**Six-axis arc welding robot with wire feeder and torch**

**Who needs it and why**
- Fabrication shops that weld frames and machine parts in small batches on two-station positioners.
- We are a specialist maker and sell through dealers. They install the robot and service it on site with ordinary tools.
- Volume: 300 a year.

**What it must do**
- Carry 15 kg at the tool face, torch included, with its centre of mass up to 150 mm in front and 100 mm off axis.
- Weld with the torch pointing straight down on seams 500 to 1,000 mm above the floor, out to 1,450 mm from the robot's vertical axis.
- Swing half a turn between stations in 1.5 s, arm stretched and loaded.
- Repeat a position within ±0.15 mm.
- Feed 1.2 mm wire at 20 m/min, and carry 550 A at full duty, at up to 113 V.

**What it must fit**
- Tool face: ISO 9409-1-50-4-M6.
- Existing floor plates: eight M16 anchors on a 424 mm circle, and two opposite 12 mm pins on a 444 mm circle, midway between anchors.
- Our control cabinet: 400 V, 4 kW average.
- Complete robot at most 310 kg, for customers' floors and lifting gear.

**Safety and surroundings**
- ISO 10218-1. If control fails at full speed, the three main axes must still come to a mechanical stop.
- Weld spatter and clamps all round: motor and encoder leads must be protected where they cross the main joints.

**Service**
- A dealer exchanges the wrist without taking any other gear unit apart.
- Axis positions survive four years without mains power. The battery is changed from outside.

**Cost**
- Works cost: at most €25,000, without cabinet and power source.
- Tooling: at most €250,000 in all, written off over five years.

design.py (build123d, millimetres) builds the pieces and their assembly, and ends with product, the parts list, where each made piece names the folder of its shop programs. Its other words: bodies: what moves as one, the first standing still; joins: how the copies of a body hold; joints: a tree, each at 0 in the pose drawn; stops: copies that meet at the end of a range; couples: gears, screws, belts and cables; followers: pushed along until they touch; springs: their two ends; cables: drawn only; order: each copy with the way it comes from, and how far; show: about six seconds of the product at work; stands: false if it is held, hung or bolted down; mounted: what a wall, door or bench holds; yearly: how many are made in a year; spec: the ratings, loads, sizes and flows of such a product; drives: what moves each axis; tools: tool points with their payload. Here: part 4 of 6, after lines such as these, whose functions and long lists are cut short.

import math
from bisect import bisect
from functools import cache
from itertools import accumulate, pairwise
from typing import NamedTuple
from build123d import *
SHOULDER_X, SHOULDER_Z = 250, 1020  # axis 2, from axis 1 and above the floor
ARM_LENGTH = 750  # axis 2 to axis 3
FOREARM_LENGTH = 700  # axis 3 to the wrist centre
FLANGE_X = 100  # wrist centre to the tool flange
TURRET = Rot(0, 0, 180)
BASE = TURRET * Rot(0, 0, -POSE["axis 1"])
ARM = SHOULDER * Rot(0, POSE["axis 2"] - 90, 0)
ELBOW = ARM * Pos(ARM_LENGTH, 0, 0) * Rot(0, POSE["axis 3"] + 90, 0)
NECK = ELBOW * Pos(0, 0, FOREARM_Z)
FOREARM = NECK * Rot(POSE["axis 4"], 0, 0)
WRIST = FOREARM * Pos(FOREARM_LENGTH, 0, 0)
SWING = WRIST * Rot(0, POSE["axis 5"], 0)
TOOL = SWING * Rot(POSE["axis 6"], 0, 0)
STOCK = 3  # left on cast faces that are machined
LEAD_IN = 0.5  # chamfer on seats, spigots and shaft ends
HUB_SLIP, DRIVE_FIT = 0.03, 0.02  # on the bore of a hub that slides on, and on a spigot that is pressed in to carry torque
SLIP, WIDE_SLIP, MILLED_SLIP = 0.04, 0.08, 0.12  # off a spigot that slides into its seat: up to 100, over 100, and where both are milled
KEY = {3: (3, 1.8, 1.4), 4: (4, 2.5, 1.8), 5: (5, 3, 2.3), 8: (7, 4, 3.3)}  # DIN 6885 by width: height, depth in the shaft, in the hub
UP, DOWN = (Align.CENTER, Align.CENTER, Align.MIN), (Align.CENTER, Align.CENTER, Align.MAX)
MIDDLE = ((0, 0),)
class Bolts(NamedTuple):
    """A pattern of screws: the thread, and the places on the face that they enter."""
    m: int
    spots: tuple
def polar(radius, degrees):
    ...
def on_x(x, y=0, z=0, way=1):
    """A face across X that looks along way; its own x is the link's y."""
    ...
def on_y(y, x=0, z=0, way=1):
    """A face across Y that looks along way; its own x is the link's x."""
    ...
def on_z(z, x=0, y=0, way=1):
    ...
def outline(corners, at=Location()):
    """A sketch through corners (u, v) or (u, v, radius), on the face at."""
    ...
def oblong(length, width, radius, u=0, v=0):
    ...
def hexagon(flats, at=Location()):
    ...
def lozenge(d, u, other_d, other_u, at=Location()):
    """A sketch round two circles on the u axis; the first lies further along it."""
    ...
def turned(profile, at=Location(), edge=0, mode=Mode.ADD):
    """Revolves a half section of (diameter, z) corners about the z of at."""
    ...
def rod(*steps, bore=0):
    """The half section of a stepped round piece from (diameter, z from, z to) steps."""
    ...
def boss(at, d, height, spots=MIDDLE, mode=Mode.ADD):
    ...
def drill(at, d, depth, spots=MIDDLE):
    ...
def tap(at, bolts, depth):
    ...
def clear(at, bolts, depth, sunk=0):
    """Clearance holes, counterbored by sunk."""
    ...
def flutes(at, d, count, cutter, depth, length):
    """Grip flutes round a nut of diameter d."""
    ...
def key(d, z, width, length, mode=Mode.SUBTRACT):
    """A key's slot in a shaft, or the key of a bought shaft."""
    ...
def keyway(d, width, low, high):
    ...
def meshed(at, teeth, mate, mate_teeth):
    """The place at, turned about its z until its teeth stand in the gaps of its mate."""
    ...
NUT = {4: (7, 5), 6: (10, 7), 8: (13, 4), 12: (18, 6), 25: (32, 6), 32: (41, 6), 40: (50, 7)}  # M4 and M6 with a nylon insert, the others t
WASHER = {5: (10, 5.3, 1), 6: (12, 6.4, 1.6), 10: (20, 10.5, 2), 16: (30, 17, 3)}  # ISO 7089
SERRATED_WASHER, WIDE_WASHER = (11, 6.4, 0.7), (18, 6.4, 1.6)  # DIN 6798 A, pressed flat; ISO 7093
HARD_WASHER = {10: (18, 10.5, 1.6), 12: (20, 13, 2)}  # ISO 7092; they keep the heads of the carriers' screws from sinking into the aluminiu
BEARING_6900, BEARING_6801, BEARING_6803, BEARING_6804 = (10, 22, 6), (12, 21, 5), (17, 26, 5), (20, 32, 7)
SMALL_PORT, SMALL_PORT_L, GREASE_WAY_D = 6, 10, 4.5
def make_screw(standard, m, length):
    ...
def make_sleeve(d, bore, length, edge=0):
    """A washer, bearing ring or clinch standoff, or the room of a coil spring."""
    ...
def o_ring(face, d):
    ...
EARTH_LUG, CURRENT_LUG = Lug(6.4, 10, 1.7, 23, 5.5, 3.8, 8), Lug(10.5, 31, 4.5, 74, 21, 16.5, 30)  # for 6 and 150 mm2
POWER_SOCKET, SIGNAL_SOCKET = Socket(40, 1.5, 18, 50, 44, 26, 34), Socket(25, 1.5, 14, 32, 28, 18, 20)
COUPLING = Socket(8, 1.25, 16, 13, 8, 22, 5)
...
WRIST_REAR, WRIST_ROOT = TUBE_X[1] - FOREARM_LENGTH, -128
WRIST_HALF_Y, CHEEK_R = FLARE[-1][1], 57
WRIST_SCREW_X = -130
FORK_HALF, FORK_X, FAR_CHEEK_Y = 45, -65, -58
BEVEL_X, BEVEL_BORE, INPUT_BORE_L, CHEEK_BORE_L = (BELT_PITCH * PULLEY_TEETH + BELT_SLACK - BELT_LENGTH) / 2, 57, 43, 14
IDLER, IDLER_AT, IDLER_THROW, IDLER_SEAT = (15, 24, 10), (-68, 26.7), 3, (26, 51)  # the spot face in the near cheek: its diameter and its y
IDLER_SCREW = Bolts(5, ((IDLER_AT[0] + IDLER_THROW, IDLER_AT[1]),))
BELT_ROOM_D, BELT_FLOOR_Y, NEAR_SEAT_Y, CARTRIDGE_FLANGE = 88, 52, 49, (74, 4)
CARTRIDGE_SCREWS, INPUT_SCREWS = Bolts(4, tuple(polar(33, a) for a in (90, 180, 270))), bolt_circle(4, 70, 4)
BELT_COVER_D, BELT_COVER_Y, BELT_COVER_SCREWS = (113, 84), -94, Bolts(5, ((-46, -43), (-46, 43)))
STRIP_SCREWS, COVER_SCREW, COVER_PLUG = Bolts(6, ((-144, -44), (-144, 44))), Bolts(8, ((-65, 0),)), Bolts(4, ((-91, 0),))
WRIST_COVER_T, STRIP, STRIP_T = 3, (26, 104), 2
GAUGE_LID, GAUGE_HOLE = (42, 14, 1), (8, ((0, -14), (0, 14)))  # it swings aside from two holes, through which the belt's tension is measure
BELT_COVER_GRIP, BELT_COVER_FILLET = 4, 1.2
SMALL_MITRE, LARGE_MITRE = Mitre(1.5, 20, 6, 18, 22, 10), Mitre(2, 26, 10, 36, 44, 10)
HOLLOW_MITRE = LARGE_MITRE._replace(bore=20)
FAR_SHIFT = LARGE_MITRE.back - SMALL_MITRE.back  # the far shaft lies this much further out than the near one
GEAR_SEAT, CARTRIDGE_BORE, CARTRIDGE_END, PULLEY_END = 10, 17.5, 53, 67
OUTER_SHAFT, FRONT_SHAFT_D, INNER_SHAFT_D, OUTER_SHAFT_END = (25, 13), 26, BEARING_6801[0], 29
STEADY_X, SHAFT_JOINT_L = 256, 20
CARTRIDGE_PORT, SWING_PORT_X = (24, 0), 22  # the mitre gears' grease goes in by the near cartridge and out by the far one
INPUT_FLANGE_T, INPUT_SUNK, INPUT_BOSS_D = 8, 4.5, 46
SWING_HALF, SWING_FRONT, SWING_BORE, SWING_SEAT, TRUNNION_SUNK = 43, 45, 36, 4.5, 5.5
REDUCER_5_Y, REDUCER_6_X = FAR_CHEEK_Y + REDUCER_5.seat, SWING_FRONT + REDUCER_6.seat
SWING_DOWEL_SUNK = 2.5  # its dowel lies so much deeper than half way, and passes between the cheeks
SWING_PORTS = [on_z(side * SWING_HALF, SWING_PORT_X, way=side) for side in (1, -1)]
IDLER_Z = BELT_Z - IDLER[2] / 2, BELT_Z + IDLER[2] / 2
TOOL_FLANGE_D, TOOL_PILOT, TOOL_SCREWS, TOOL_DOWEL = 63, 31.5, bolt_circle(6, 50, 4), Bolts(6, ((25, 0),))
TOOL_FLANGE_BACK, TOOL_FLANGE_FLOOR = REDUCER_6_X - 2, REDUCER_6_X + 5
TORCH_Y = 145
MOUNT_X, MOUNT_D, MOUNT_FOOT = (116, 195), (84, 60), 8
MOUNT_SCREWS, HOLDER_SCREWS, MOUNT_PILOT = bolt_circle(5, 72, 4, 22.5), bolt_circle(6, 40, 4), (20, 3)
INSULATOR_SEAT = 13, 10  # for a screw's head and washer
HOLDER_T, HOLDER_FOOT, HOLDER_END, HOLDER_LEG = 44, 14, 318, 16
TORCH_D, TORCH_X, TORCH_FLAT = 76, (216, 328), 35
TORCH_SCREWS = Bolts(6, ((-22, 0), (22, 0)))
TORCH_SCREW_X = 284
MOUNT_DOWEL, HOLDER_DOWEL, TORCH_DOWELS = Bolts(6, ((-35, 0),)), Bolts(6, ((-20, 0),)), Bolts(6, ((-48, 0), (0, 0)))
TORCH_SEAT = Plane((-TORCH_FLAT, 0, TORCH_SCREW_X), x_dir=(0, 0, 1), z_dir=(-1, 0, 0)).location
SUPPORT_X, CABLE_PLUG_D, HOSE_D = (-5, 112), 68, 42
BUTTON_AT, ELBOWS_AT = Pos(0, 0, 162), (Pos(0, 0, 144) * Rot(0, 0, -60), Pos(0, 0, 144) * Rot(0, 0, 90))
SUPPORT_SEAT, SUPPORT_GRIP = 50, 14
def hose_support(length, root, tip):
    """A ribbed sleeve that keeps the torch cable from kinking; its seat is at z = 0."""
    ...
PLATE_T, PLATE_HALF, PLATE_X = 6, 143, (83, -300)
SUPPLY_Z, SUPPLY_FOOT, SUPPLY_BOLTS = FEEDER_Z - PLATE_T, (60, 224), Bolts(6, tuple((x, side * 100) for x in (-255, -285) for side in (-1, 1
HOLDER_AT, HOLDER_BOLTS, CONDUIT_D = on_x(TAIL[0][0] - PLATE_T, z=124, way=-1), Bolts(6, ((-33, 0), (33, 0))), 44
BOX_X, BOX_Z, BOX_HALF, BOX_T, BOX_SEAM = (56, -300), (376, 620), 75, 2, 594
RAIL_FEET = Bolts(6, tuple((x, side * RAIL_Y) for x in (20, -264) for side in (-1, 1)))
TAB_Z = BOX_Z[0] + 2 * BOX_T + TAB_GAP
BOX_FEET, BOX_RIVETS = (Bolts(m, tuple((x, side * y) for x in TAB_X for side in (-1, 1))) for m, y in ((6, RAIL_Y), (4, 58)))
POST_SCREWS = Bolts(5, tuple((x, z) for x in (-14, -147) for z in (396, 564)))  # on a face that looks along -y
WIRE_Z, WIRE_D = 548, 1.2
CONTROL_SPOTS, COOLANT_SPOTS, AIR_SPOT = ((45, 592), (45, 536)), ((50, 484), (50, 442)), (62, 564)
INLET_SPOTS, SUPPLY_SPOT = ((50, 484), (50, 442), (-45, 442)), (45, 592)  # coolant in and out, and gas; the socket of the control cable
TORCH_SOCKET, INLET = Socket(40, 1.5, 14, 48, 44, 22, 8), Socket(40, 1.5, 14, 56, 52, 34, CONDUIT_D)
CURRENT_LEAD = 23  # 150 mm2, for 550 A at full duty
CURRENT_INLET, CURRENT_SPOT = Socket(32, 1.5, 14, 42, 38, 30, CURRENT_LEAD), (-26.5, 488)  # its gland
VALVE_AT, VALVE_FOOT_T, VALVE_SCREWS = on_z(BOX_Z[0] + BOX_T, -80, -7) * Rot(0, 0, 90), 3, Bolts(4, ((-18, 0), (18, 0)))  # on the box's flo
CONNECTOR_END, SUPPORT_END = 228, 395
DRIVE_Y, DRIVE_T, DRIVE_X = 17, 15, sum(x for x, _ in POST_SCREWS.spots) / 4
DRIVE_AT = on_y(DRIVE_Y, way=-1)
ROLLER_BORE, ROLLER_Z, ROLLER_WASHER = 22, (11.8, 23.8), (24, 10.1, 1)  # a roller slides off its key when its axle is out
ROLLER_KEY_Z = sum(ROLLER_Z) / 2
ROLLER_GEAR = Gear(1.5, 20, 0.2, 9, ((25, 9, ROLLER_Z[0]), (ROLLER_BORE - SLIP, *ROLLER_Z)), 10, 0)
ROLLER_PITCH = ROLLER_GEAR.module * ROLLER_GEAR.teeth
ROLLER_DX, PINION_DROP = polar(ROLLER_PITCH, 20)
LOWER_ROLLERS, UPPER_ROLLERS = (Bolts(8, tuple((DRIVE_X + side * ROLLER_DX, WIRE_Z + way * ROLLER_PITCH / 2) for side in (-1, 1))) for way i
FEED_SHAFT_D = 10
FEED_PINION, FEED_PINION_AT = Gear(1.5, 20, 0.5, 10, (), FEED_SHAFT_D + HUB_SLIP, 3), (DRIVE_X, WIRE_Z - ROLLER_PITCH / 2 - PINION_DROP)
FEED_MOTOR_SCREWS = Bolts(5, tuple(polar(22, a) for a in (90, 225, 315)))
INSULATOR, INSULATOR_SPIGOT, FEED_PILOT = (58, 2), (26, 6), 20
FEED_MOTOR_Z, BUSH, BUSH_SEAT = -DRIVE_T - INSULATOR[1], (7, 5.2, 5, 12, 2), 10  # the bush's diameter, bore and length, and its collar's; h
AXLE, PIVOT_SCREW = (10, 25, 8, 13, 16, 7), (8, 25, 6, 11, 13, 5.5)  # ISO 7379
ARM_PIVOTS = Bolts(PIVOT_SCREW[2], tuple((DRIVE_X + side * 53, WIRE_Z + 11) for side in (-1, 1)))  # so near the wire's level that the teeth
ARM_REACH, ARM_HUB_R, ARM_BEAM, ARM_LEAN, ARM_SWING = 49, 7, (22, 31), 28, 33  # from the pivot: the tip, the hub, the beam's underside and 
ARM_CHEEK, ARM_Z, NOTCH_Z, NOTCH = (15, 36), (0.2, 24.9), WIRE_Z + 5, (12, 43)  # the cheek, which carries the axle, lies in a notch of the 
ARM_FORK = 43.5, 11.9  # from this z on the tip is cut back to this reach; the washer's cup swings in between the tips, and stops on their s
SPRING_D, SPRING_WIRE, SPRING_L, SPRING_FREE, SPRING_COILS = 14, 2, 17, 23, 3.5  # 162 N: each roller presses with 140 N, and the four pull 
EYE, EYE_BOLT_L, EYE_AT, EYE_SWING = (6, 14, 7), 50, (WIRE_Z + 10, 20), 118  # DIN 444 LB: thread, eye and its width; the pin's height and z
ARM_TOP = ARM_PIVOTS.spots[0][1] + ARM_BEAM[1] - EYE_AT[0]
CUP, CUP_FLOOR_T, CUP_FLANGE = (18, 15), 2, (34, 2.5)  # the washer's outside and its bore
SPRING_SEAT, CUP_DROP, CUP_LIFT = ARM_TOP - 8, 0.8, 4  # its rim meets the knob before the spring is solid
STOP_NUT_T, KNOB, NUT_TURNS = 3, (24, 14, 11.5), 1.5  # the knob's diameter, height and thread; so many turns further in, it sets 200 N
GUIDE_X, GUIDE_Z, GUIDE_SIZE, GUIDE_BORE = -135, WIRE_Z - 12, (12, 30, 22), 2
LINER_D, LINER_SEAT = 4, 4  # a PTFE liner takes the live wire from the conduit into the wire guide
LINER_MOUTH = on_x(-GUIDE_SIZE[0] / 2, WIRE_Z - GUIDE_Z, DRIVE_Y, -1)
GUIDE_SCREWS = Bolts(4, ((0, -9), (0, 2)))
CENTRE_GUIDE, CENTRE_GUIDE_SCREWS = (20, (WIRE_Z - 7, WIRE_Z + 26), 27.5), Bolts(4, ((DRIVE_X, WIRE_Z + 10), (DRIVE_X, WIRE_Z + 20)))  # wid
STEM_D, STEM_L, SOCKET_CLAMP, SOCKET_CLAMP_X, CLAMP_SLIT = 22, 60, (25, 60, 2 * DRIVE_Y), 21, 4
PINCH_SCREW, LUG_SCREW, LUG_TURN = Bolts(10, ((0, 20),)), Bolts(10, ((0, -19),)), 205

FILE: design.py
def make_drive_plate():
    xs, zs = zip(*POST_SCREWS.spots)
    left, right, low, high, nose = min(xs) - 12, max(xs) + 12, min(zs) - 12, max(zs) + 12, SOCKET_CLAMP_X + 18
    (near, far), arch = NOTCH, low + 80
    notches = [(DRIVE_X + far, high, 8), (DRIVE_X + far, NOTCH_Z, 3.5), (DRIVE_X + near, NOTCH_Z, 3.5), (DRIVE_X + near, high, 2)]
    corners = [(left, low, 6), (left + 24, low, 6), (left + 24, arch, 20), (right - 24, arch, 20), (right - 24, low, 6), (right, low, 6), (right, arch, 40), (nose, arch + 44, 20), (nose, high, 6),
               *notches, *((2 * DRIVE_X - x, *rest) for x, *rest in notches[::-1]), (left, high, 6)]
    top, motor = on_z(0), on_z(0, *FEED_PINION_AT)
    with BuildPart() as plate:
        extrude(outline(corners), amount=-DRIVE_T)
        clear(top, POST_SCREWS, DRIVE_T)
        clear(top, CENTRE_GUIDE_SCREWS, DRIVE_T)
        tap(top, LOWER_ROLLERS, DRIVE_T)
        tap(top, ARM_PIVOTS, DRIVE_T)
        drill(motor, INSULATOR_SPIGOT[0], DRIVE_T)
        drill(motor, BUSH[0] + 0.1, DRIVE_T, FEED_MOTOR_SCREWS.spots)
        drill(motor, BUSH[3] + 0.5, BUSH_SEAT, FEED_MOTOR_SCREWS.spots)
        tap(top * Pos(GUIDE_X, GUIDE_Z), GUIDE_SCREWS, DRIVE_T)
        tap(top * Pos(SOCKET_CLAMP_X, WIRE_Z), LUG_SCREW, DRIVE_T)
    return plate.part


def make_motor_insulator():
    """Its motor face is z = 0."""
    (d, t), (spigot, length) = INSULATOR, INSULATOR_SPIGOT
    with BuildPart() as flange:
        turned(rod((d, 0, t), (spigot - 2 * SLIP, t, t + length), bore=FEED_PILOT), edge=0.3)
        clear(on_z(t), FEED_MOTOR_SCREWS, t)
    return flange.part


@cache
def make_insulating_bush():
    d, bore, length, collar, t = BUSH
    with BuildPart() as bush:
        turned(rod((d, -length, 0), (collar, 0, t), bore=bore))
    return bush.part


def arm_sections(side):
    """The beam and the cheek of the pressure arm on that side of the drive's middle, about its pivot."""
    (under, top), (near, far), r, low = ARM_BEAM, ARM_CHEEK, ARM_HUB_R, NOTCH_Z - ARM_PIVOTS.spots[0][1]
    flank = lambda v: (r - v * math.sin(math.radians(ARM_LEAN))) / math.cos(math.radians(ARM_LEAN))  # it touches the hub
    beam = [(-ARM_REACH, under, 1), (-r, under, 8.5), (-r, -r, r - 0.02), (flank(-r), -r, r - 0.02), (flank(top), top, 6), (-ARM_REACH, top, 1)]
    cheek = [(-far, low, 3), (-near, low, 3), (-near, top, 1), (-far, top, 1)]
    return [outline([(side * x, *rest) for x, *rest in corners]) for corners in (beam, cheek)]


def arm_step(side):
    """The floor of the step in an arm's tip."""
    return outline(oblong(20, 30, 1, -side * (ARM_FORK[0] + 10), sum(ARM_BEAM) / 2), on_z(ARM_FORK[1]))


def pressure_arm(side):
    (beam, cheek), (back, front), axle = arm_sections(side), ARM_Z, Vector(UPPER_ROLLERS.spots[1]) - Vector(ARM_PIVOTS.spots[1])
    with BuildPart() as arm:
        extrude(on_z(back) * beam, amount=front - back, dir=(0, 0, 1))
        extrude(cheek, amount=-DRIVE_T)
        extrude((beam & cheek).face(), amount=back, dir=(0, 0, 1))
        extrude(arm_step(side), amount=front, mode=Mode.SUBTRACT)
        drill(on_z(front), PIVOT_SCREW[0], front)
        tap(on_z(0, side * axle.X, axle.Y), Bolts(UPPER_ROLLERS.m, MIDDLE), DRIVE_T)
    return arm.part


def make_rear_pressure_arm():
    return pressure_arm(-1)


def make_front_pressure_arm():
    return pressure_arm(1)


def eye_slot():
    """Its floor, in the centre guide."""
    wide = EYE[2] + 0.2
    return lozenge(wide, CENTRE_GUIDE[2] + 4, wide, EYE_AT[1] - EYE[1] / 2 - 0.5, on_y(EYE_AT[0] - EYE[1] / 2 - 0.5, DRIVE_X) * Rot(0, 0, -90))


def make_centre_guide():
    """Leads the wire from the first pair of grooves into the second, and carries the eye bolt."""
    wide, (low, high), deep = CENTRE_GUIDE
    with BuildPart() as guide:
        with Locations((DRIVE_X, (low + high) / 2)):
            Box(wide, high - low, deep, align=UP)
        extrude(eye_slot(), amount=high - low, mode=Mode.SUBTRACT)
        drill(on_x(DRIVE_X + wide / 2, *EYE_AT), EYE[0], wide)
        turned([(0, 0), (2 * GUIDE_BORE, 0), (GUIDE_BORE, -GUIDE_BORE / 2), (GUIDE_BORE, -wide), (0, -wide)], on_x(DRIVE_X - wide / 2, WIRE_Z, DRIVE_Y, -1), mode=Mode.SUBTRACT)
        tap(on_z(0, way=-1), flipped(CENTRE_GUIDE_SCREWS), EYE_AT[1] - EYE[1] / 2)
    return guide.part


def make_eye_bolt():
    m, eye, wide = EYE
    with BuildPart() as bolt:
        turned(rod((m, 0, EYE_BOLT_L)), edge=0.5)
        boss(on_x(-wide / 2), eye, wide)
        drill(on_x(wide / 2), m + 0.05, wide)
    return bolt.part


def make_pressure_washer():
    (d, bore), (flange, t), low, rim = CUP, CUP_FLANGE, SPRING_SEAT - CUP_FLOOR_T, SPRING_SEAT + SPRING_L - CUP_LIFT
    with BuildPart() as washer:
        turned(rod((d, low, ARM_TOP), (flange, ARM_TOP, ARM_TOP + t), (d, ARM_TOP + t, rim), bore=WASHER[EYE[0]][1]), edge=0.3)
        drill(on_z(rim), bore, rim - SPRING_SEAT)
    return washer.part


def make_pressure_nut():
    d, high, thread = KNOB
    with BuildPart() as knob:
        turned([(0, 0), (d, 0), (d, high, 2), (0, high)], edge=LEAD_IN)
        flutes(on_z(0), d, 12, 4, 0.8, high)
        tap(on_z(0, way=-1), Bolts(EYE[0], MIDDLE), thread)
    return knob.part


def make_stop_nut():
    """ISO 4035, set with thread-locking compound."""
    with BuildPart() as nut:
        extrude(hexagon(NUT[EYE[0]][0]), amount=STOP_NUT_T)
        boss(on_z(0), EYE[0], STOP_NUT_T, mode=Mode.SUBTRACT)
    return nut.part


def make_socket_clamp():
    """Its back is z = 0."""
    (length, width, high), jaw = SOCKET_CLAMP, DRIVE_Y - CLAMP_SLIT / 2
    with BuildPart() as clamp:
        Box(length, width, high, align=UP)
        drill(on_x(length / 2, z=DRIVE_Y), STEM_D, length)
        with Locations((0, width / 4, DRIVE_Y)):
            Box(length, width / 2, CLAMP_SLIT, mode=Mode.SUBTRACT)
        clear(on_z(high), LUG_SCREW, high)
        clear(on_z(high), PINCH_SCREW, jaw)
        tap(on_z(jaw), PINCH_SCREW, jaw)
    return clamp.part


@cache
def make_roller_gear():
    with BuildPart() as gear:
        add(make_gear(ROLLER_GEAR))
        key(ROLLER_BORE, ROLLER_KEY_Z, 4, 10)
    return gear.part


@cache
def make_feed_roller():
    """The wire is thicker than the gap between two of these V-grooves, and lifts the pressure arm 0.3 off its stop."""
    d, groove, (low, high) = ROLLER_PITCH - 0.4, 0.5, ROLLER_Z
    with BuildPart() as roller:
        turned([(ROLLER_BORE, low), (d, low), (d, DRIVE_Y - groove), (d - 2 * groove, DRIVE_Y), (d, DRIVE_Y + groove), (d, high), (ROLLER_BORE, high)], edge=0.3)
        keyway(ROLLER_BORE, 4, low, high)
    return roller.part


def make_wire_guide():
    """Leads the wire into the first pair of grooves."""
    length, width, height = GUIDE_SIZE
    with BuildPart() as guide:
        Box(length, width, height, align=UP)
        clear(on_z(height), GUIDE_SCREWS, height)
        drill(on_x(length / 2, WIRE_Z - GUIDE_Z, DRIVE_Y), GUIDE_BORE, length)
        turned([(0, 0), (LINER_D + 0.1, 0), (LINER_D + 0.1, -LINER_SEAT), (0, -LINER_SEAT - 0.3 * LINER_D)], LINER_MOUTH, mode=Mode.SUBTRACT)
    return guide.part


def make_wire_liner():
    """From the floor of the gland's socket."""
    return make_sleeve(LINER_D + DRIVE_FIT, GUIDE_BORE, GUIDE_X - GUIDE_SIZE[0] / 2 + LINER_SEAT - BOX_X[1] + COLLAR_T)


def keyway_slot(z):
    wide = FEED_PINION.key
    return lozenge(wide, FEED_PINION.bore / 2 + KEY[wide][2], wide, wide, on_z(z))


def make_feed_pinion():
    """Its keyway is milled, and so has a round end."""
    with BuildPart() as pinion:
        add(make_gear(FEED_PINION._replace(key=0)))
        extrude(keyway_slot(FEED_PINION.low), amount=FEED_PINION.end, mode=Mode.SUBTRACT)
    return pinion.part


def make_feed_motor():
    """A worm gear motor, about its output shaft."""
    with BuildPart() as motor:
        extrude(outline(oblong(INSULATOR[0], INSULATOR[0], 10), on_z(FEED_MOTOR_Z)), amount=-37)
        turned(rod((24, 0, 12), (36, 12, 100)), on_x(-28, -9, FEED_MOTOR_Z - 18.5, -1), edge=2)
        turned(rod((FEED_PILOT - SLIP, FEED_MOTOR_Z, FEED_MOTOR_Z + 4)), edge=LEAD_IN)
        drill(on_z(0), 14.2, 30 - FEED_MOTOR_Z)
        tap(on_z(FEED_MOTOR_Z), FEED_MOTOR_SCREWS, 13)
    return motor.part


def make_feed_motor_shaft():
    with BuildPart() as shaft:
        turned(rod((14, FEED_MOTOR_Z - 29.8, FEED_PINION.low), (FEED_SHAFT_D, FEED_PINION.low, FEED_PINION.end - END_GAP)), edge=0.3)
        key(FEED_SHAFT_D, 5, FEED_PINION.key, 8, Mode.ADD)
        tap(on_z(FEED_PINION.end - END_GAP), WRIST_MOTOR.end_screw, END_THREAD)
    return shaft.part


def make_gas_valve():
    with BuildPart() as valve:
        extrude(outline(oblong(46, 22, 2)), amount=VALVE_FOOT_T)
        extrude(outline(oblong(15, 22, 2)), amount=24)
        turned(rod((26, 24, 54), (10, 54, 58)), edge=1)
        boss(on_y(-18, z=14), 8, 36)
        clear(on_z(VALVE_FOOT_T), VALVE_SCREWS, VALVE_FOOT_T)
    return valve.part


POST_D, POST_STUD, POST_ENGAGED = 12, 12, 10


def make_pressure_spring():
    return make_sleeve(SPRING_D, SPRING_D - 2 * SPRING_WIRE, SPRING_L)


@cache
def insulating_post(length):
    """The wire drive is live while it welds; these posts keep it off the box and the door."""
    with BuildPart() as post:
        turned(rod((POST_D, 0, length)), edge=LEAD_IN)
        for face in (on_z(0, way=-1), on_z(length)):
            tap(face, Bolts(POST_SCREWS.m, MIDDLE), POST_THREAD)
    return post.part


def make_drive_spacer():
    return insulating_post(BOX_HALF - BOX_T - DRIVE_Y - DRIVE_T)


def make_door_post():
    return insulating_post(BOX_HALF - BOX_T + DRIVE_Y)


# ---------------------------------------------------------------- fittings of the feeder, from the face of its wall
def make_feeder_plug():
    """The feeder's end of the torch cable, with its union nut."""
    end, low = CONNECTOR_END - BOX_X[0], COLLAR_T + 2
    with BuildPart() as plug:
        turned([(TORCH_SOCKET.nose, low), (50, low), (50, 40), (46, 42), (46, 84), (56, 92), (56, end), (SUPPORT_SEAT, end), (SUPPORT_SEAT, end + SUPPORT_GRIP), (HOSE_D, end + SUPPORT_GRIP),
                (HOSE_D, end - 20), (TORCH_SOCKET.bore, end - 20), (TORCH_SOCKET.bore, TORCH_SOCKET.reach), (TORCH_SOCKET.nose, TORCH_SOCKET.reach)], edge=LEAD_IN)
        flutes(on_z(low), 50, 10, 8, 1.2, 30)
    return plug.part


def make_feeder_support():
    return hose_support(SUPPORT_END - CONNECTOR_END, 58, 55)


def make_torch_socket():
    """Its guide tube takes the wire from the rollers."""
    guide = BOX_X[0] - DRIVE_X - ROLLER_DX - 14
    with BuildPart() as socket:
        add(make_socket(TORCH_SOCKET))
        turned(rod((6, -guide, -STEM_L), (STEM_D - SLIP, -STEM_L, -TORCH_SOCKET.tail)), edge=LEAD_IN)
        drill(on_z(COLLAR_T), GUIDE_BORE, guide + COLLAR_T)
    return socket.part


def make_supply_gland():
    with BuildPart() as gland:
        add(make_socket(INLET))
        drill(on_z(COLLAR_T), LINER_D, INLET.tail + COLLAR_T)
    return gland.part


def make_current_gland():
    with BuildPart() as gland:
        add(make_socket(CURRENT_INLET))
        drill(on_z(COLLAR_T), CURRENT_LEAD, CURRENT_INLET.tail + COLLAR_T)
    return gland.part


CONTROL_PLUG_L = 80


@cache
def make_control_plug():
    low, end = COLLAR_T + 2, CONTROL_PLUG_L
    with BuildPart() as plug:
        turned([(SIGNAL_SOCKET.nose, low), (38, low), (38, 30), (35, 31), (35, 60), (27, 68), (29, 69), (29, end), (0, end), (0, SIGNAL_SOCKET.reach), (SIGNAL_SOCKET.nose, SIGNAL_SOCKET.reach)], edge=LEAD_IN)
        flutes(on_z(low), 38, 10, 6, 1, 24)
    return plug.part


@cache
def make_hose_end(bore, mouth=12):
    """Snaps onto a coupling: with a bore it is a hose's end, without one a cap."""
    with BuildPart() as end:
        turned([(COUPLING.nose, mouth), (14, mouth), (14, 34, 2), (bore, 34), (bore, COUPLING.reach), (COUPLING.nose, COUPLING.reach)], edge=LEAD_IN)
    return end.part


CONDUIT_Z, CONDUIT_GRIP = 26, 46


def make_conduit_holder():
    """Two halves that its bolts draw onto the conduit, drawn as one"""
    with BuildPart() as holder:
        extrude(outline([(-42, 0), (42, 0), (42, CONDUIT_GRIP), (26, CONDUIT_GRIP), (20, 2 * CONDUIT_Z, 3), (-20, 2 * CONDUIT_Z, 3), (-26, CONDUIT_GRIP), (-42, CONDUIT_GRIP)], on_y(0, way=-1)), amount=15, both=True)
        boss(on_y(-15, z=CONDUIT_Z), CONDUIT_D, 30, mode=Mode.SUBTRACT)
        clear(on_z(CONDUIT_GRIP), HOLDER_BOLTS, CONDUIT_GRIP)
    return holder.part


def make_supply_coupling():
    """Where the cell's wire, current, gas, coolant and control cable are plugged in; its neck lies in the holder"""
    with BuildPart() as coupling:
        turned(rod((CONDUIT_D, -20, 15), (CONDUIT_D + 6, 15, 50)), edge=1)
        turned(rod((96, 50, 110), (84, 110, 124)), Pos(0, 24), edge=2)
    return coupling.part


# ================================================================ where the pieces stand
SOCKETS = BASE * SOCKET_FACE
BOARD_AT = SOCKETS * on_z(SOCKET_PLATE_T - STANDOFF[2], 0, BOARD_V, -1)
SWITCH = BASE * Rot(0, 0, SWITCH_TURN)
CENTRE = TURRET * on_z(CARRIER_Z + input_end(REDUCER_1))
CASE_1, CARRIER_1 = TURRET * on_z(CARRIER_Z), BASE * on_z(CARRIER_Z)

CASE_2, CARRIER_2 = TURRET * about_shoulder(CARRIER_Y, -1), ARM * on_y(CARRIER_Y, way=-1)
CASE_3, CARRIER_3 = ELBOW * on_y(CARRIER_Y, way=-1), ARM * on_y(CARRIER_Y, ARM_LENGTH, way=-1)
CASE_4, OUTPUT_4 = (link * on_x(REDUCER_4_X, way=-1) for link in (NECK, FOREARM))
CASE_5, OUTPUT_5 = (link * on_y(REDUCER_5_Y, way=-1) for link in (WRIST, SWING))
CASE_6, OUTPUT_6 = (link * on_x(REDUCER_6_X, way=-1) for link in (SWING, TOOL))
STATOR_1 = TURRET * on_z(MOTOR_1_Z, MOTOR_1_X, way=-1)
ROTOR_1 = meshed(STATOR_1, BASE_PINION.teeth, CENTRE * Rot(180, 0, 0), CENTRE_GEAR.teeth)
STATOR_2, STATOR_3 = TURRET * about_shoulder(MOTOR_2_Y) * Rot(0, 0, 90), ELBOW * on_y(MOTOR_3_Y)

NEAR, FAR_GEAR, INPUT = WRIST * on_y(0, BEVEL_X), WRIST * on_y(0, BEVEL_X, way=-1), WRIST * on_x(BEVEL_X, way=-1)
FAR, FAR_BELT, PIVOT, TRUNNION = FAR_GEAR * Pos(0, 0, FAR_SHIFT), WRIST * on_y(-FAR_SHIFT, way=-1), WRIST * on_y(0), SWING * on_y(0)
OUTER_GEAR = meshed(INPUT, HOLLOW_MITRE.teeth, FAR_GEAR, LARGE_MITRE.teeth)
INNER_GEAR = meshed(INPUT, SMALL_MITRE.teeth, NEAR, SMALL_MITRE.teeth)
LAST_GEAR = meshed(SWING * on_x(0), SMALL_MITRE.teeth, PIVOT, SMALL_MITRE.teeth)
TUBE, (OUTER, INNER) = NECK * on_x(0), (gear * on_z(FOREARM_LENGTH + BEVEL_X, way=-1) for gear in (OUTER_GEAR, INNER_GEAR))
INPUT_6 = LAST_GEAR * on_z(REDUCER_6_X, way=-1)
WRIST_STATORS = [NECK * on_x(MOTOR_PLATE_X, *spot) * Rot(0, 0, 90) for spot in WRIST_MOTOR_SPOTS]
WRIST_ROTORS = [meshed(at, PINION_TEETH, shaft, wheel.teeth) for at, shaft, wheel in zip(WRIST_STATORS, (TUBE, OUTER, INNER), WHEELS)]
CROSS_SHAFTS = NEAR, FAR, PIVOT
SEATS_6900 = [INNER_GEAR * on_z(SMALL_MITRE.back), *(at * on_z(z) for at in CROSS_SHAFTS for z in (SMALL_MITRE.back, CARTRIDGE_END - BEARING_6900[2]))]
FIXED_BEARING, WHEEL_5_BEARING, WHEEL_6_BEARING = OUTER_GEAR * on_z(HOLLOW_MITRE.back), OUTER * on_z(WHEEL_4.low), INNER * on_z(WHEEL_6.steps[0][1])
INNER_SEALS = OUTER * on_z(WHEEL_5.low), OUTER_GEAR * on_z(OUTER_SHAFT_END)
MOTOR_PLUGS = [(at * mouth, m) for at, motor in ((STATOR_1, MOTOR_1), (STATOR_2, MOTOR_2), (STATOR_3, MOTOR_3), *((at, WRIST_MOTOR) for at in WRIST_STATORS)) for mouth, m in motor.sockets]

FLANGE, TORCH = TOOL * on_x(0), TOOL * on_x(0, TORCH_Y)
INSULATOR_SEATS, FITTINGS = FLANGE * on_z(MOUNT_X[0] - INSULATOR_SEAT[1]), [TORCH * place * on_x(CABLE_PLUG_D / 2 - 1) for place in ELBOWS_AT]
DRIVE = ELBOW * DRIVE_AT
FEED_PINION_PLACE = DRIVE * Pos(FEED_PINION_AT)
ROLLERS = [meshed(DRIVE * Pos(spot), ROLLER_GEAR.teeth, FEED_PINION_PLACE, FEED_PINION.teeth) for spot in LOWER_ROLLERS.spots]
ROLLERS += [meshed(DRIVE * Pos(spot), ROLLER_GEAR.teeth, lower, ROLLER_GEAR.teeth) for spot, lower in zip(UPPER_ROLLERS.spots, ROLLERS)]
PRESSURE_ARMS = [DRIVE * Pos(spot) for spot in ARM_PIVOTS.spots]
EYE_BOLT = DRIVE * on_y(EYE_AT[0], DRIVE_X, EYE_AT[1])
EYE_PIN, PRESSURE_NUT = EYE_BOLT * on_x(0), EYE_BOLT * on_z(SPRING_SEAT + SPRING_L)
CLAMP_BACK = DRIVE * Pos(SOCKET_CLAMP_X, WIRE_Z)
CLAMP_FRONT = CLAMP_BACK * on_z(SOCKET_CLAMP[2])
LUG = CLAMP_FRONT * Pos(LUG_SCREW.spots[0]) * Rot(0, 0, LUG_TURN)
CLAMP_WASHERS = CLAMP_FRONT * Pos(PINCH_SCREW.spots[0]), LUG * on_z(CURRENT_LUG.t)
VALVE, CURRENT_GLAND = ELBOW * VALVE_AT, ELBOW * on_x(BOX_X[1], *CURRENT_SPOT, -1)
OUTLET, INTAKE = ELBOW * on_x(BOX_X[0], 0, WIRE_Z), ELBOW * on_x(BOX_X[1], 0, WIRE_Z, -1)
CONTROLS, SUPPLY_SOCKET = [ELBOW * on_x(BOX_X[0], *spot) for spot in CONTROL_SPOTS], ELBOW * on_x(BOX_X[1], *SUPPLY_SPOT, -1)
COUPLINGS = [*(ELBOW * on_x(BOX_X[0], *spot) for spot in (*COOLANT_SPOTS, AIR_SPOT)), *(ELBOW * on_x(BOX_X[1], *spot, -1) for spot in INLET_SPOTS)]
PANEL_SOCKETS = [SOCKETS * on_z(SOCKET_PLATE_T, 0, v) for v in (POWER_SOCKET_V, SIGNAL_SOCKET_V)]
EARTH = SOCKETS * on_z(0, *EARTH_SCREW.spots[0], -1) * Rot(0, 0, 90)
BOND, BATTERY = SOCKETS * on_z(SOCKET_PLATE_T, *BOND_SCREW.spots[0]), SOCKETS * on_z(SOCKET_PLATE_T, 0, CELL_V)
GUIDE = DRIVE * Pos(GUIDE_X, GUIDE_Z)
PULLEYS = *CROSS_SHAFTS, FAR_BELT
IDLERS, STEADY = [at * Pos(IDLER_AT) for at in (PIVOT, FAR_BELT)], INNER * on_z(STEADY_X)
STOP_KEYS = [ARM * floor for floor, _ in ARM_STOPS]
THIMBLES = [[at * floor for floor in thimble_seats(stop)] for at, (_, stop) in zip(STOP_KEYS, ARM_STOPS)]
BASE_TIE_Z = RING_UNDER - BASE_POST_L - TONGUE_T
BRACKETS = [(BASE * on_z(BASE_TIE_Z), BASE_BUNDLE_R), (TURRET * on_z(TIE_PAD_Z), BASE_BUNDLE_R), (STATOR_2 * motor_rear(MOTOR_2), ARM_BUNDLE_R), (STATOR_3 * motor_rear(MOTOR_3), ARM_BUNDLE_R)]
ARM_CLAMPS = [ARM * on_x(x, HARNESS_Y) for x in CLAMP_X]
PINION_ENDS = [at * on_z(pinion.end) for at, pinion in zip((*WRIST_ROTORS, FEED_PINION_PLACE), (PINION_4, PINION_5, PINION_6, FEED_PINION))]
HOOD_SEATS, CLAMP_SEATS = NECK * on_x(HOOD_POST_X - HOOD_GRIP, way=-1), Bolts(CLAMP_SCREW, tuple((x, 0) for x in CLAMP_X))
CAP_SEATS, STRIP_FACE = [(ARM * on_y(y + CAP_GRIP), bolts) for end in (0, 1) for y, bolts in cap_screws(end)], WRIST * on_y(WRIST_HALF_Y + WRIST_COVER_T + STRIP_T)
GAUGE_LID_AT = WRIST * on_y(WRIST_HALF_Y + WRIST_COVER_T) * Pos(COVER_PLUG.spots[0])
CARRIER_SEATS = BASE * on_z(RING_UNDER, way=-1), REDUCER_1.output_bolts
HUB_SEATS = [(ARM * on_y(HUB_Y - HUB_SUNK, x), reducer.output_bolts) for x, reducer in ARM_HUBS]
SUPPLY = ELBOW * HOLDER_AT * on_y(0, z=CONDUIT_Z, way=-1)


def behind(face, thickness):
    """The other side of a sheet."""
    return face * on_z(-thickness, way=-1)


def spread(face, bolts):
    return [face * Pos(spot) for spot in bolts.spots]


def seat_ring(case, reducer):
    return o_ring(case * reducer_faces(reducer)[0], reducer.d)


HUB_DOWELS = [place for at, reducer in ((CARRIER_1, REDUCER_1), (CARRIER_2, REDUCER_2), (CARRIER_3, REDUCER_3)) for place in spread(at, reducer.dowels)]
SMALL_DOWELS = [*spread(OUTPUT_4, REDUCER_4.dowels), *spread(OUTPUT_5 * on_z(-SWING_DOWEL_SUNK), REDUCER_5.dowels)]
DOWELS = [*spread(FOREARM * on_x(TUBE_X[1]), WRIST_DOWEL), *spread(OUTPUT_6 * on_z(FLANGE_DOWEL_Z), REDUCER_6.dowels), *spread(FLANGE * on_z(FLANGE_X), TOOL_DOWEL),
          *spread(FLANGE * on_z(MOUNT_X[0]), MOUNT_DOWEL), *spread(FLANGE * on_z(MOUNT_X[1]), HOLDER_DOWEL), *spread(TORCH * TORCH_SEAT, TORCH_DOWELS)]
PORT_PLUGS = [TURRET * GREASE_OUTLET, *spread(TURRET * about_shoulder(MOTOR_2_Y - STOCK, -1), SHOULDER_PORTS), *spread(ELBOW * on_y(MOTOR_3_Y, way=-1), ELBOW_PORTS),
              *spread(NECK * on_x(MOTOR_PLATE_X, way=-1), flipped(GEARBOX_PORTS)), BASE * LOW_PORT]
SMALL_PLUGS = [NEAR * on_z(CARTRIDGE_END, *CARTRIDGE_PORT), FAR_GEAR * on_z(CARTRIDGE_FLANGE[1] - FAR_CHEEK_Y, *CARTRIDGE_PORT), *(SWING * port for port in SWING_PORTS)]


# ================================================================ screws
class Screws(NamedTuple):
    """The screws of one joint: each place is the face under a head."""
    places: list
    m: int
    length: float
    standard: str
    finish: str

    def copies(self):
        return [place * make_screw(self.standard, self.m, self.length) for place in self.places]


def cap(length, *faces, standard="ISO4762", finish="blackened steel"):
    """faces: a face and its pattern, once or more."""
    return Screws([place for face, bolts in zip(faces[::2], faces[1::2]) for place in spread(face, bolts)], faces[1].m, length, standard, finish)


def button(length, *faces, finish="stainless steel"):
    return cap(length, *faces, standard="ISO7380", finish=finish)


def single(m):
    return Bolts(m, MIDDLE)


def case_screws(length, case, reducer):
    return cap(length, case * reducer_faces(reducer)[1], reducer.case_bolts)


def motor_screws(length, motor, *stators):
    return cap(length, *(item for at in stators for item in (behind(at, motor.flange), motor.bolts)))


def on_washer(face, bolts, sizes=WASHER):
    return face * on_z(sizes[bolts.m][2]), bolts


# All screws are set with thread-locking compound, and the joints of the gear cases that have no O-ring get liquid gasket; neither is listed
SCREWS = {
    "Ring screw": cap(35, BASE * on_z(RING_FLOOR - RING_SUNK), RING_SCREWS),
    "Carrier screw": cap(50, *on_washer(*CARRIER_SEATS, HARD_WASHER)),
    "Base tube screw": cap(12, BASE * on_z(RING_UNDER - BASE_TUBE_FLANGE[1], way=-1), BASE_TUBE_SCREWS),
    "Socket plate screw": button(12, SOCKETS * on_z(SOCKET_PLATE_T), SOCKET_SCREWS),
    "Earth screw": button(16, SOCKETS * on_z(SOCKET_PLATE_T), EARTH_SCREW),
    "Bond screw": button(16, BOND * on_z(SERRATED_WASHER[2]), single(BOND_SCREW.m)),
    "Post screw": cap(12, BRACKETS[0][0] * on_z(0, way=-1), tie_screws(BASE_BUNDLE_R)),
    "Tie bracket screw": cap(12, *(item for at, radius in BRACKETS[1:] for item in (at * on_z(TONGUE_T), tie_screws(radius)))),
    "Board screw": button(6, BOARD_AT * on_z(BOARD_T), BOARD_SCREWS),
    "Bracket screw": cap(12, BASE * SWITCH_POCKET * on_z(BRACKET_T), SWITCH_SCREWS),
    "Stop block screw": cap(40, BASE * STOP_FACE * on_z(STOP_FOOT[2]), STOP_SCREWS),
    "Reducer 1 screw": case_screws(45, CASE_1, REDUCER_1),
    "Centre gear screw": cap(16, CENTRE * on_z(CENTRE_GEAR_WEB), CENTRE_GEAR_SCREWS),
    "Motor 1 screw": motor_screws(25, MOTOR_1, STATOR_1),
    "Base pinion screw": button(16, ROTOR_1 * on_z(BASE_PINION.end + END_WASHER_T), MOTOR_1.end_screw, finish="blackened steel"),
    "Dog screw": cap(45, TURRET * on_z(DOG_Z - DOG_HEAD[1], way=-1), DOG_SCREWS),
    "Grease plug": button(12, TURRET * GREASE_PORT * on_z(SEALING_RING[2]), single(8)),
    "Reducer 2 screw": case_screws(45, CASE_2, REDUCER_2),
    "Motor 2 screw": motor_screws(25, MOTOR_2, STATOR_2),
    "Shoulder cover screw": button(16, TURRET * about_shoulder(BARREL_FAR_Y - COVER_FLANGE_T, -1), SHOULDER_COVER_SCREWS),
    "Shoulder hub screw": cap(30, *on_washer(*HUB_SEATS[0], HARD_WASHER)),
    "Elbow hub screw": cap(30, *on_washer(*HUB_SEATS[1], HARD_WASHER)),
    "Stop screw": button(50, STOP_KEYS[0] * on_z(SHOULDER_STOP.key[2]), key_screws(SHOULDER_STOP), finish="blackened steel"),
    "Elbow stop screw": button(45, STOP_KEYS[1] * on_z(ELBOW_STOP.key[2]), key_screws(ELBOW_STOP), finish="blackened steel"),
    "Cap screw": cap(16, *(item for seats in CAP_SEATS for item in on_washer(*seats)), finish="stainless steel"),
    "Panel screw": button(10, ARM * on_y(PANEL_Y + PANEL_T), PANEL_SCREWS),
    "Clamp screw": button(20, *on_washer(ARM * on_y(PANEL_Y + PANEL_T), CLAMP_SEATS), finish="blackened steel"),
    "Reducer 3 screw": case_screws(35, CASE_3, REDUCER_3),
    "Motor 3 screw": motor_screws(25, MOTOR_3, STATOR_3),
    "Elbow cover screw": button(12, ELBOW * on_y(ELBOW_FAR_Y - COVER_FLANGE_T, way=-1), ELBOW_COVER_SCREWS),
    "Reducer 4 screw": case_screws(20, CASE_4, REDUCER_4),
    "Neck ring screw": button(10, NECK * on_x(NECK_X + NECK_RING_T), NECK_RING_SCREWS),
    "Motor plate screw": cap(25, NECK * on_x(MOTOR_PLATE_X, way=-1), flipped(MOTOR_PLATE_SCREWS)),
    "Wrist motor screw": motor_screws(20, WRIST_MOTOR, *WRIST_STATORS),
    "Pinion 4 screw": cap(35, PINION_ENDS[0] * on_z(END_WASHER_T), WRIST_MOTOR.end_screw),
    "Pinion 5 screw": cap(20, PINION_ENDS[1] * on_z(END_WASHER_T), WRIST_MOTOR.end_screw),
    "Pinion 6 screw": cap(12, PINION_ENDS[2] * on_z(END_WASHER_T), WRIST_MOTOR.end_screw),
    "Hood screw": button(16, *on_washer(HOOD_SEATS, flipped(HOOD_POSTS))),
    "Forearm screw": cap(25, FOREARM * on_x(TUBE_ROOT_X), REDUCER_4.output_bolts),
    "Wrist screw": cap(40, WRIST * on_x(WRIST_SCREW_X), WRIST_SCREWS),
    "Input cartridge screw": cap(12, WRIST * on_x(WRIST_REAR - INPUT_FLANGE_T + INPUT_SUNK, way=-1), INPUT_SCREWS),
    "Near cartridge screw": cap(12, NEAR * on_z(CARTRIDGE_END), CARTRIDGE_SCREWS),
    "Far cartridge screw": cap(12, FAR_GEAR * on_z(CARTRIDGE_FLANGE[1] - FAR_CHEEK_Y), CARTRIDGE_SCREWS),
    "Reducer 5 screw": case_screws(20, CASE_5, REDUCER_5),
    "Trunnion screw": cap(100, TRUNNION * on_z(CARTRIDGE_END - TRUNNION_SUNK), REDUCER_5.output_bolts),
    "Reducer 6 screw": case_screws(40, CASE_6, REDUCER_6),
    "Flange screw": cap(16, FLANGE * on_z(TOOL_FLANGE_FLOOR), REDUCER_6.output_bolts),
    "Near idler screw": button(20, PIVOT * on_z(IDLER_Z[1]), IDLER_SCREW, finish="blackened steel"),
    "Far idler screw": button(40, FAR_BELT * on_z(IDLER_Z[1]), IDLER_SCREW, finish="blackened steel"),
    "Small grease plug": Screws(SMALL_PLUGS, SMALL_PORT, 6, "ISO4026", "blackened steel"),
    "Strip screw": button(16, *on_washer(STRIP_FACE, STRIP_SCREWS)),
    "Wrist cover screw": button(12, WRIST * on_y(WRIST_HALF_Y + WRIST_COVER_T), COVER_SCREW, finish="blackened steel"),
    "Gauge plug": button(5, GAUGE_LID_AT * on_z(GAUGE_LID[2]), single(COVER_PLUG.m)),
    "Belt cover screw": cap(16, WRIST * on_y(FAR_CHEEK_Y - BELT_COVER_GRIP, way=-1), BELT_COVER_SCREWS),
    "Insulator screw": cap(20, *on_washer(INSULATOR_SEATS, TOOL_SCREWS)),
    "Mount screw": cap(20, FLANGE * on_z(MOUNT_X[0] + MOUNT_FOOT), MOUNT_SCREWS),
    "Holder screw": cap(25, FLANGE * on_z(MOUNT_X[1] + HOLDER_FOOT), HOLDER_SCREWS),
    "Torch screw": cap(30, TOOL * on_y(TORCH_Y - TORCH_FLAT - HOLDER_LEG, TORCH_SCREW_X, way=-1), TORCH_SCREWS),
    "Feeder plate screw": cap(20, ELBOW * on_z(FEEDER_Z + PLATE_T), FEEDER_SCREWS),
    "Rail screw": cap(20, ELBOW * on_z(FEEDER_Z, way=-1), RAIL_FEET),
    "Box screw": cap(20, ELBOW * on_z(TAB_Z + WIDE_WASHER[2]), BOX_FEET),
    "Supply bolt": cap(25, ELBOW * on_z(FEEDER_Z + PLATE_T), SUPPLY_BOLTS, finish="zinc steel"),

    "Drive rod": cap(DRIVE_T + 2 * POST_ENGAGED, DRIVE * on_z(POST_ENGAGED), POST_SCREWS, standard="ROD", finish="zinc steel"),
    "Feed motor screw": cap(20, FEED_PINION_PLACE * on_z(BUSH[4] - BUSH_SEAT), FEED_MOTOR_SCREWS),
    "Feed pinion screw": cap(12, PINION_ENDS[3] * on_z(END_WASHER_T), WRIST_MOTOR.end_screw),
    "Guide screw": cap(30, GUIDE * on_z(GUIDE_SIZE[2]), GUIDE_SCREWS),
    "Centre guide screw": cap(25, DRIVE * on_z(-DRIVE_T, way=-1), flipped(CENTRE_GUIDE_SCREWS)),
    "Socket clamp screw": cap(35, *on_washer(CLAMP_WASHERS[0], single(PINCH_SCREW.m)), finish="zinc steel"),
    "Lug screw": cap(60, *on_washer(CLAMP_WASHERS[1], single(LUG_SCREW.m)), finish="zinc steel"),
    "Valve screw": button(12, VALVE * on_z(VALVE_FOOT_T), VALVE_SCREWS),
    "Holder bolt": cap(60, ELBOW * HOLDER_AT * on_z(CONDUIT_GRIP), HOLDER_BOLTS, finish="zinc steel"),
}
# The reducers of axes 1 to 3 pass their torque by friction, on bare, degreased faces. Their screws are of these classes, and are tightened by torque
SCREW_CLASS = {"Carrier screw": 10.9, "Reducer 1 screw": 10.9, "Reducer 2 screw": 10.9, "Reducer 3 screw": 10.9, "Shoulder hub screw": 12.9, "Elbow hub screw": 12.9}


# ================================================================ leads and hoses
def point(frame, *xyz):
    return (frame * Pos(*xyz)).position


def heading(frame, *xyz):
    return (point(frame, *xyz) - frame.position).normalized()


def way(body, frame, *corners):
    return [(body, point(frame, *corner)) for corner in corners]


def alongside(corners, offset):
    """The corners of a lead that lies in a bundle, at offset from its middle where it starts."""
    runs = [(b - a).normalized() for (_, a), (_, b) in pairwise(corners)]
    out = []
    for (body, corner), a, b in zip(corners, runs[:1] + runs, runs + runs[-1:]):
        offset -= a * (offset.dot(a + b) / a.dot(a + b))
        out.append((body, corner + offset))
    return out


def lead(d, finish, corners, radius):
    """A cable in straight runs, joined by arcs."""
    runs = [(b - a).normalized() for (_, a), (_, b) in pairwise(corners)]
    through = [(*corners[0], runs[0])]
    for (body, corner), a, b in zip(corners[1:], runs, runs[1:]):
        reach = radius * math.tan(math.radians(a.get_angle(b)) / 2)
        through += [(body, corner - a * reach, a), (body, corner + b * reach, b)] if reach > 0.1 else [(body, corner, a)]
    through.append((*corners[-1], runs[-1]))
    return {"d": d, "finish": finish, "through": [[body, tuple(at), tuple(along)] for body, at, along in through]}


def hose(d, finish, points):
    """A cable that hangs freely through its points."""
    at = [p for _, p in points]
    return {"d": d, "finish": finish, "through": [[body, tuple(p), tuple((b - a).normalized())] for (body, p), a, b in zip(points, at[:1] + at, at[1:] + at[-1:])]}


# Its leads are torsion cable for 360 degrees a metre, tied with each axis at mid-range: axis 1 asks 359, axis 2 asks 190 and axis 3 asks 325.
POWER_LEAD, WRIST_LEAD, ENCODER_LEAD, SWITCH_LEAD = 10, 8, 6, 4
SIGNAL_LEAD, SIGNAL_LOOP, SIGNAL_BOW = 9, 102, 18  # from the signal socket to the board; the depth of its loop, and how far this bows out
LANE_X, SHOULDER_BEND_Y, ELBOW_BEND_Y = BASE_BUNDLE_R - ARM_BUNDLE_R, -206, -154
LANE = (*way("base", TURRET, (LANE_X, 0, 400), (LANE_X, 0, 560)),
        *way("turret", TURRET, (LANE_X, 0, 760), (LANE_X, 0, 860), (SHOULDER_X - 100, -20, SHOULDER_Z), (SHOULDER_X - 100, SHOULDER_BEND_Y, SHOULDER_Z), (SHOULDER_X, SHOULDER_BEND_Y, SHOULDER_Z)),
        *way("lower arm", ARM, (0, HARNESS_Y, 0), (ARM_LENGTH, HARNESS_Y, 0)),
        *way("elbow", ELBOW, (0, ELBOW_BEND_Y, 0), (-84, ELBOW_BEND_Y, 8), (-84, CABLE_WINDOW[0], CABLE_WINDOW[1] - 2), (-215, CABLE_WINDOW[0], CABLE_WINDOW[1] + 6)))


def motor_lead(k):
    """Lead k of MOTOR_PLUGS: the power lead of each motor comes from the power socket, its encoder lead from the board."""
    motor, encoder = divmod(k, 2)
    d, plug = ENCODER_LEAD if encoder else POWER_LEAD if motor < 3 else WRIST_LEAD, MOTOR_PLUGS[k][0]
    body = "turret" if motor < 2 else "elbow"
    if motor < 2:
        u, v = (((-14, 6), (-5.5, -16)), ((-14, -6), (-5.5, 16)))[motor][encoder]
        run = way("base", TURRET, (u, v, 400), (u, v, 560)) + way(body, TURRET, (u, v, 784 + 12 * motor))
        if motor:
            run += way(body, TURRET, (12, math.copysign(34, v), 836), (176 + 8 * encoder, -30, 946 + 10 * encoder), (176 + 8 * encoder, -194 + 14 * encoder, 946 + 10 * encoder))
        turn = (20, 46 - 14 * encoder)[motor]
    else:
        offset = Vector(polar(10.4, (k - 5) * 360 / 7)) * (k > 4)
        run = alongside(LANE, point(TURRET, *offset))[:-3 if motor == 2 else None]
        if motor == 3 or motor == 4:
            run += way(body, plug, (0, 0, 108))
        turn = (0, 0, 53, None, None, 165)[motor]
    if turn:
        run += way(body, plug, (0, 0, PLUG_END + turn))
    run += way(body, plug, (0, 0, PLUG_END))
    start = point(BOARD_AT, *ENCODER_PLUGS[motor], BOARD_T + PLUG_HEIGHT) if encoder else point(PANEL_SOCKETS[0], *polar(12, 60 * motor), -POWER_SOCKET.tail)
    foot = Vector(run[0][1].X, run[0][1].Y, start.Z)
    return lead(d, "green rubber" if encoder else "orange rubber", [("base", start), ("base", foot), *run], 3 * d + 2 if motor < 2 else 3.2 * max(d, WRIST_LEAD))


def feeder_lead(d, finish, *corners):
    return lead(d, finish, way("elbow", ELBOW, *corners), 3 * d)


def from_socket(u, v, run=0):
    """Ahead of the supply socket's pins."""
    return BOX_X[1] + SIGNAL_SOCKET.tail + run, SUPPLY_SPOT[0] + u, SUPPLY_SPOT[1] + v


SUPPLY_LOOP = [(-404, 0, 80), (-396, 0, 15), (-351, 0, -121), (-307, -35, -222), (-295, -100, -305), (-369, -180, -322), (-437, -200, -208), (-479, -180, -21), (-510, -120, 240)]
SPREADS = 1, 0.9, 0.7, 0.5, 0.2, -0.3, -0.8, -1, -1
CONTROL_RETURN = (-292, -180, -262), (-325, -200, -180), (-402, -180, -34), (-460, -70, 240)  # the control cable is shorter, and rises inside the loop
CONTROL_START = (-432, -41, 174), (-431, -49, 138), (-428, -50, 100)  # it passes beside the conduit's holder
# diameter, finish, x and y from the conduit, and where it meets the feeder's rear wall: wire conduit, welding current, coolant out and back, gas, control cable
STRANDS = [(CONDUIT_D, "black plastic", 0, 0, (BOX_X[1] - INLET.reach + 12, 0, WIRE_Z)), (CURRENT_LEAD, "grey rubber", -42, -12, (BOX_X[1] - CURRENT_INLET.reach + 12, *CURRENT_SPOT)),
           *((12, finish, x, y, (BOX_X[1] - COUPLING.reach, *spot)) for (finish, x, y), spot in zip((("#6f93c4 rubber", -36, 22), ("grey rubber", -42, 8), ("black rubber", -36, -29)), INLET_SPOTS)),
           (12, "light grey rubber", -20, -28, (BOX_X[1] - CONTROL_PLUG_L, *SUPPLY_SPOT))]
LOOP_TIE_WIDTH, LOOP_TIE_HEAD = 9, (8, 14, 12)


def strand_point(k, x, y):
    """Where the loop bends, the strands pass under the conduit, from behind it to its front."""
    (a, b, c), share = SUPPLY_LOOP[k], SPREADS[k]
    return a + x * share, b + y, c - abs(x) * 0.6 * (abs(share) < 0.6)


def supply_hose(d, finish, x, y, end, back=(), start=()):
    """One strand of the loop behind the elbow."""
    run = [(x - 406, y, 174 if x or y else 104), *(strand_point(k, x, y) for k in range(len(SUPPLY_LOOP) - len(back))), *back]
    return hose(d, finish, way("elbow", ELBOW, *(start or run[:2]), *run[2:], (-490 - x / 2, (end[1] - 50 + y) / 2, end[2] - 90), (end[0] - 30, *end[1:]), end))


def across_loop(k):
    return Plane(SUPPLY_LOOP[k], x_dir=Vector(0, 1, 0).cross(Vector(SUPPLY_LOOP[k + 1]) - Vector(SUPPLY_LOOP[k - 1])), z_dir=Vector(SUPPLY_LOOP[k + 1]) - Vector(SUPPLY_LOOP[k - 1])).location


def loop_section(k, by):
    """The outline round all strands, grown by so much."""
    with BuildSketch() as bundle:
        for strand, _, x, y, _ in STRANDS:
            with Locations(tuple(point(across_loop(k).inverse(), *strand_point(k, x, y)))[:2]):
                Circle(strand / 2 + by)
        make_hull()
    return bundle.face()


def make_loop_tie():
    """Straps the strands of the loop together under their holder."""
    with BuildPart() as tie:
        extrude(loop_section(1, TIE_T), amount=LOOP_TIE_WIDTH / 2, both=True)
        with Locations(Pos(30, 29) * Rot(0, 0, 80)):
            Box(*LOOP_TIE_HEAD)
        extrude(loop_section(1, 0), amount=LOOP_TIE_WIDTH, both=True, mode=Mode.SUBTRACT)
    return tie.part


def loop_cord(d):
    """Knotted round the bottom of the loop."""
    return hose(d, "black plastic", way("elbow", ELBOW * across_loop(4), *(tuple(loop_section(4, d / 2).outer_wire() @ (k / 24)) for k in range(25))))


TAPE_AT, DUST_CAP_AT, BLUE_CAP_AT = ELBOW * Pos(358, 54, 452) * Rot(0, 112, 0), ELBOW * on_x(52, 52, 376), ELBOW * on_x(72, 32, 424)
LUG_RUN = (WIRE_Z + LUG_SCREW.spots[0][1] - CURRENT_SPOT[1]) / -math.sin(math.radians(LUG_TURN))
CABLES = [
    *(motor_lead(k) for k in range(len(MOTOR_PLUGS))),
    lead(SIGNAL_LEAD, "grey rubber", [*way("base", PANEL_SOCKETS[1], (0, 0, -SIGNAL_SOCKET.tail), (0, 0, -30), (0, SIGNAL_BOW, -62), (0, SIGNAL_BOW, -SIGNAL_LOOP)),
                                      *way("base", BOARD_AT, (*BOARD_INLET, SIGNAL_LOOP - STANDOFF[2]), (*BOARD_INLET, BOARD_T + PLUG_HEIGHT + 3))], 3 * SIGNAL_LEAD + 1),
    lead(SWITCH_LEAD, "black rubber", [*way("base", SWITCH, (SWITCH_R, 0, SWITCH_Z - SWITCH_LENGTH - 8), (SWITCH_R, 0, SWITCH_POCKET_Z - 30), (100, 0, SWITCH_POCKET_Z - 30)),
                             *way("base", PANEL_SOCKETS[1], (9, 0, -70), (9, 0, -SIGNAL_SOCKET.tail))], 20),
    lead(3, "red rubber", [*way("base", BATTERY, (0, 0, -CELL_HOLDER.tail), (0, 0, -CELL_HOLDER.tail - 14)), *way("base", BOARD_AT, (*CELL_PLUG, 50), (*CELL_PLUG, BOARD_T + PLUG_HEIGHT))], 10),
    lead(4, "green-yellow rubber", [*way("base", EARTH, EARTH_LUG.mouth, (40, *EARTH_LUG.mouth[1:]), (40, 0, 50)), *way("base", PANEL_SOCKETS[0], (0, 0, -53), (0, 0, -POWER_SOCKET.tail))], 12),
    # the torch cable, with its coolant hoses and its two control leads
    hose(HOSE_D, "dark grey fabric", [*way("elbow", ELBOW, (CONNECTOR_END - 10, 0, WIRE_Z), (CONNECTOR_END + 20, 0, WIRE_Z), (SUPPORT_END - 20, 0, WIRE_Z), (SUPPORT_END + 10, 0, WIRE_Z), (475, 4, 561), (552, 15, 580)),
                                      *way("forearm", ELBOW, (632, 35, 572), (691, 62, 517), (707, 93, 442)), *way("wrist", ELBOW, (685, 117, 358), (658, 129, 279)),
                                      *way("flange", TORCH, (0, 0, SUPPORT_X[0] - 12), (0, 0, SUPPORT_X[0] + 15), (0, 0, SUPPORT_X[1] - 20), (0, 0, SUPPORT_X[1] + 10))]),
    hose(12, "black rubber", way("elbow", ELBOW, (90, 50, 484), (104, 50, 484), (150, 50, 489), (189, 50, 513), (199, 42, 555), (194, 14, 592), (168, -20, 606), (146, -36, 586), (150, -26, 562))),
    hose(12, "black rubber", way("elbow", ELBOW, (90, 50, 442), (104, 50, 440), (150, 50, 428), (213, 50, 424), (267, 50, 456), (289, 48, 506), (279, 40, 560), (250, 10, 590), (212, -26, 584), (186, -28, 560))),
    hose(10, "#6f93c4 rubber", way("elbow", ELBOW, (136, 45, 592), (150, 45, 591), (208, 45, 581), (268, 45, 579), (295, 48, 550), (303, 50, 506), (335, 50, 466), (385, 50, 449), (425, 48, 470), (449, 42, 528), (466, 32, 560), (492, 22, 572))),
    hose(10, "grey rubber", way("elbow", ELBOW, (136, 45, 536), (150, 46, 536), (208, 54, 530), (268, 62, 506), (325, 60, 464), (384, 59, 440), (430, 57, 466), (456, 50, 526), (473, 38, 556), (498, 26, 566))),
    hose(3, "red rubber", way("elbow", ELBOW, (80, 50, 435), (80, 51, 420), (76, 52, 398), (78, 52, 383))),
    hose(3, "#1d3a70 rubber", way("elbow", ELBOW, (80, 49, 477), (81, 43, 459), (86, 35, 444), (92, 32, 430))),
    # at the torch: the lead of the collision switch, the blow-out hose, and the lead that senses the work with the nozzle
    lead(4, "black rubber", way("flange", TOOL, (134, 0, -MOUNT_D[1] / 2), (134, 0, -52), (134, TORCH_Y, -52), (134, TORCH_Y, -CABLE_PLUG_D / 2)), 12),
    hose(7, "black rubber", [*way("flange", FITTINGS[1], (0, 16, 14), (0, 30, 14)), *way("flange", TOOL, (192, 124, 57), (184, 90, 67), (145, 75, 67), (111, 90, 53), (110, 123, 24))]),
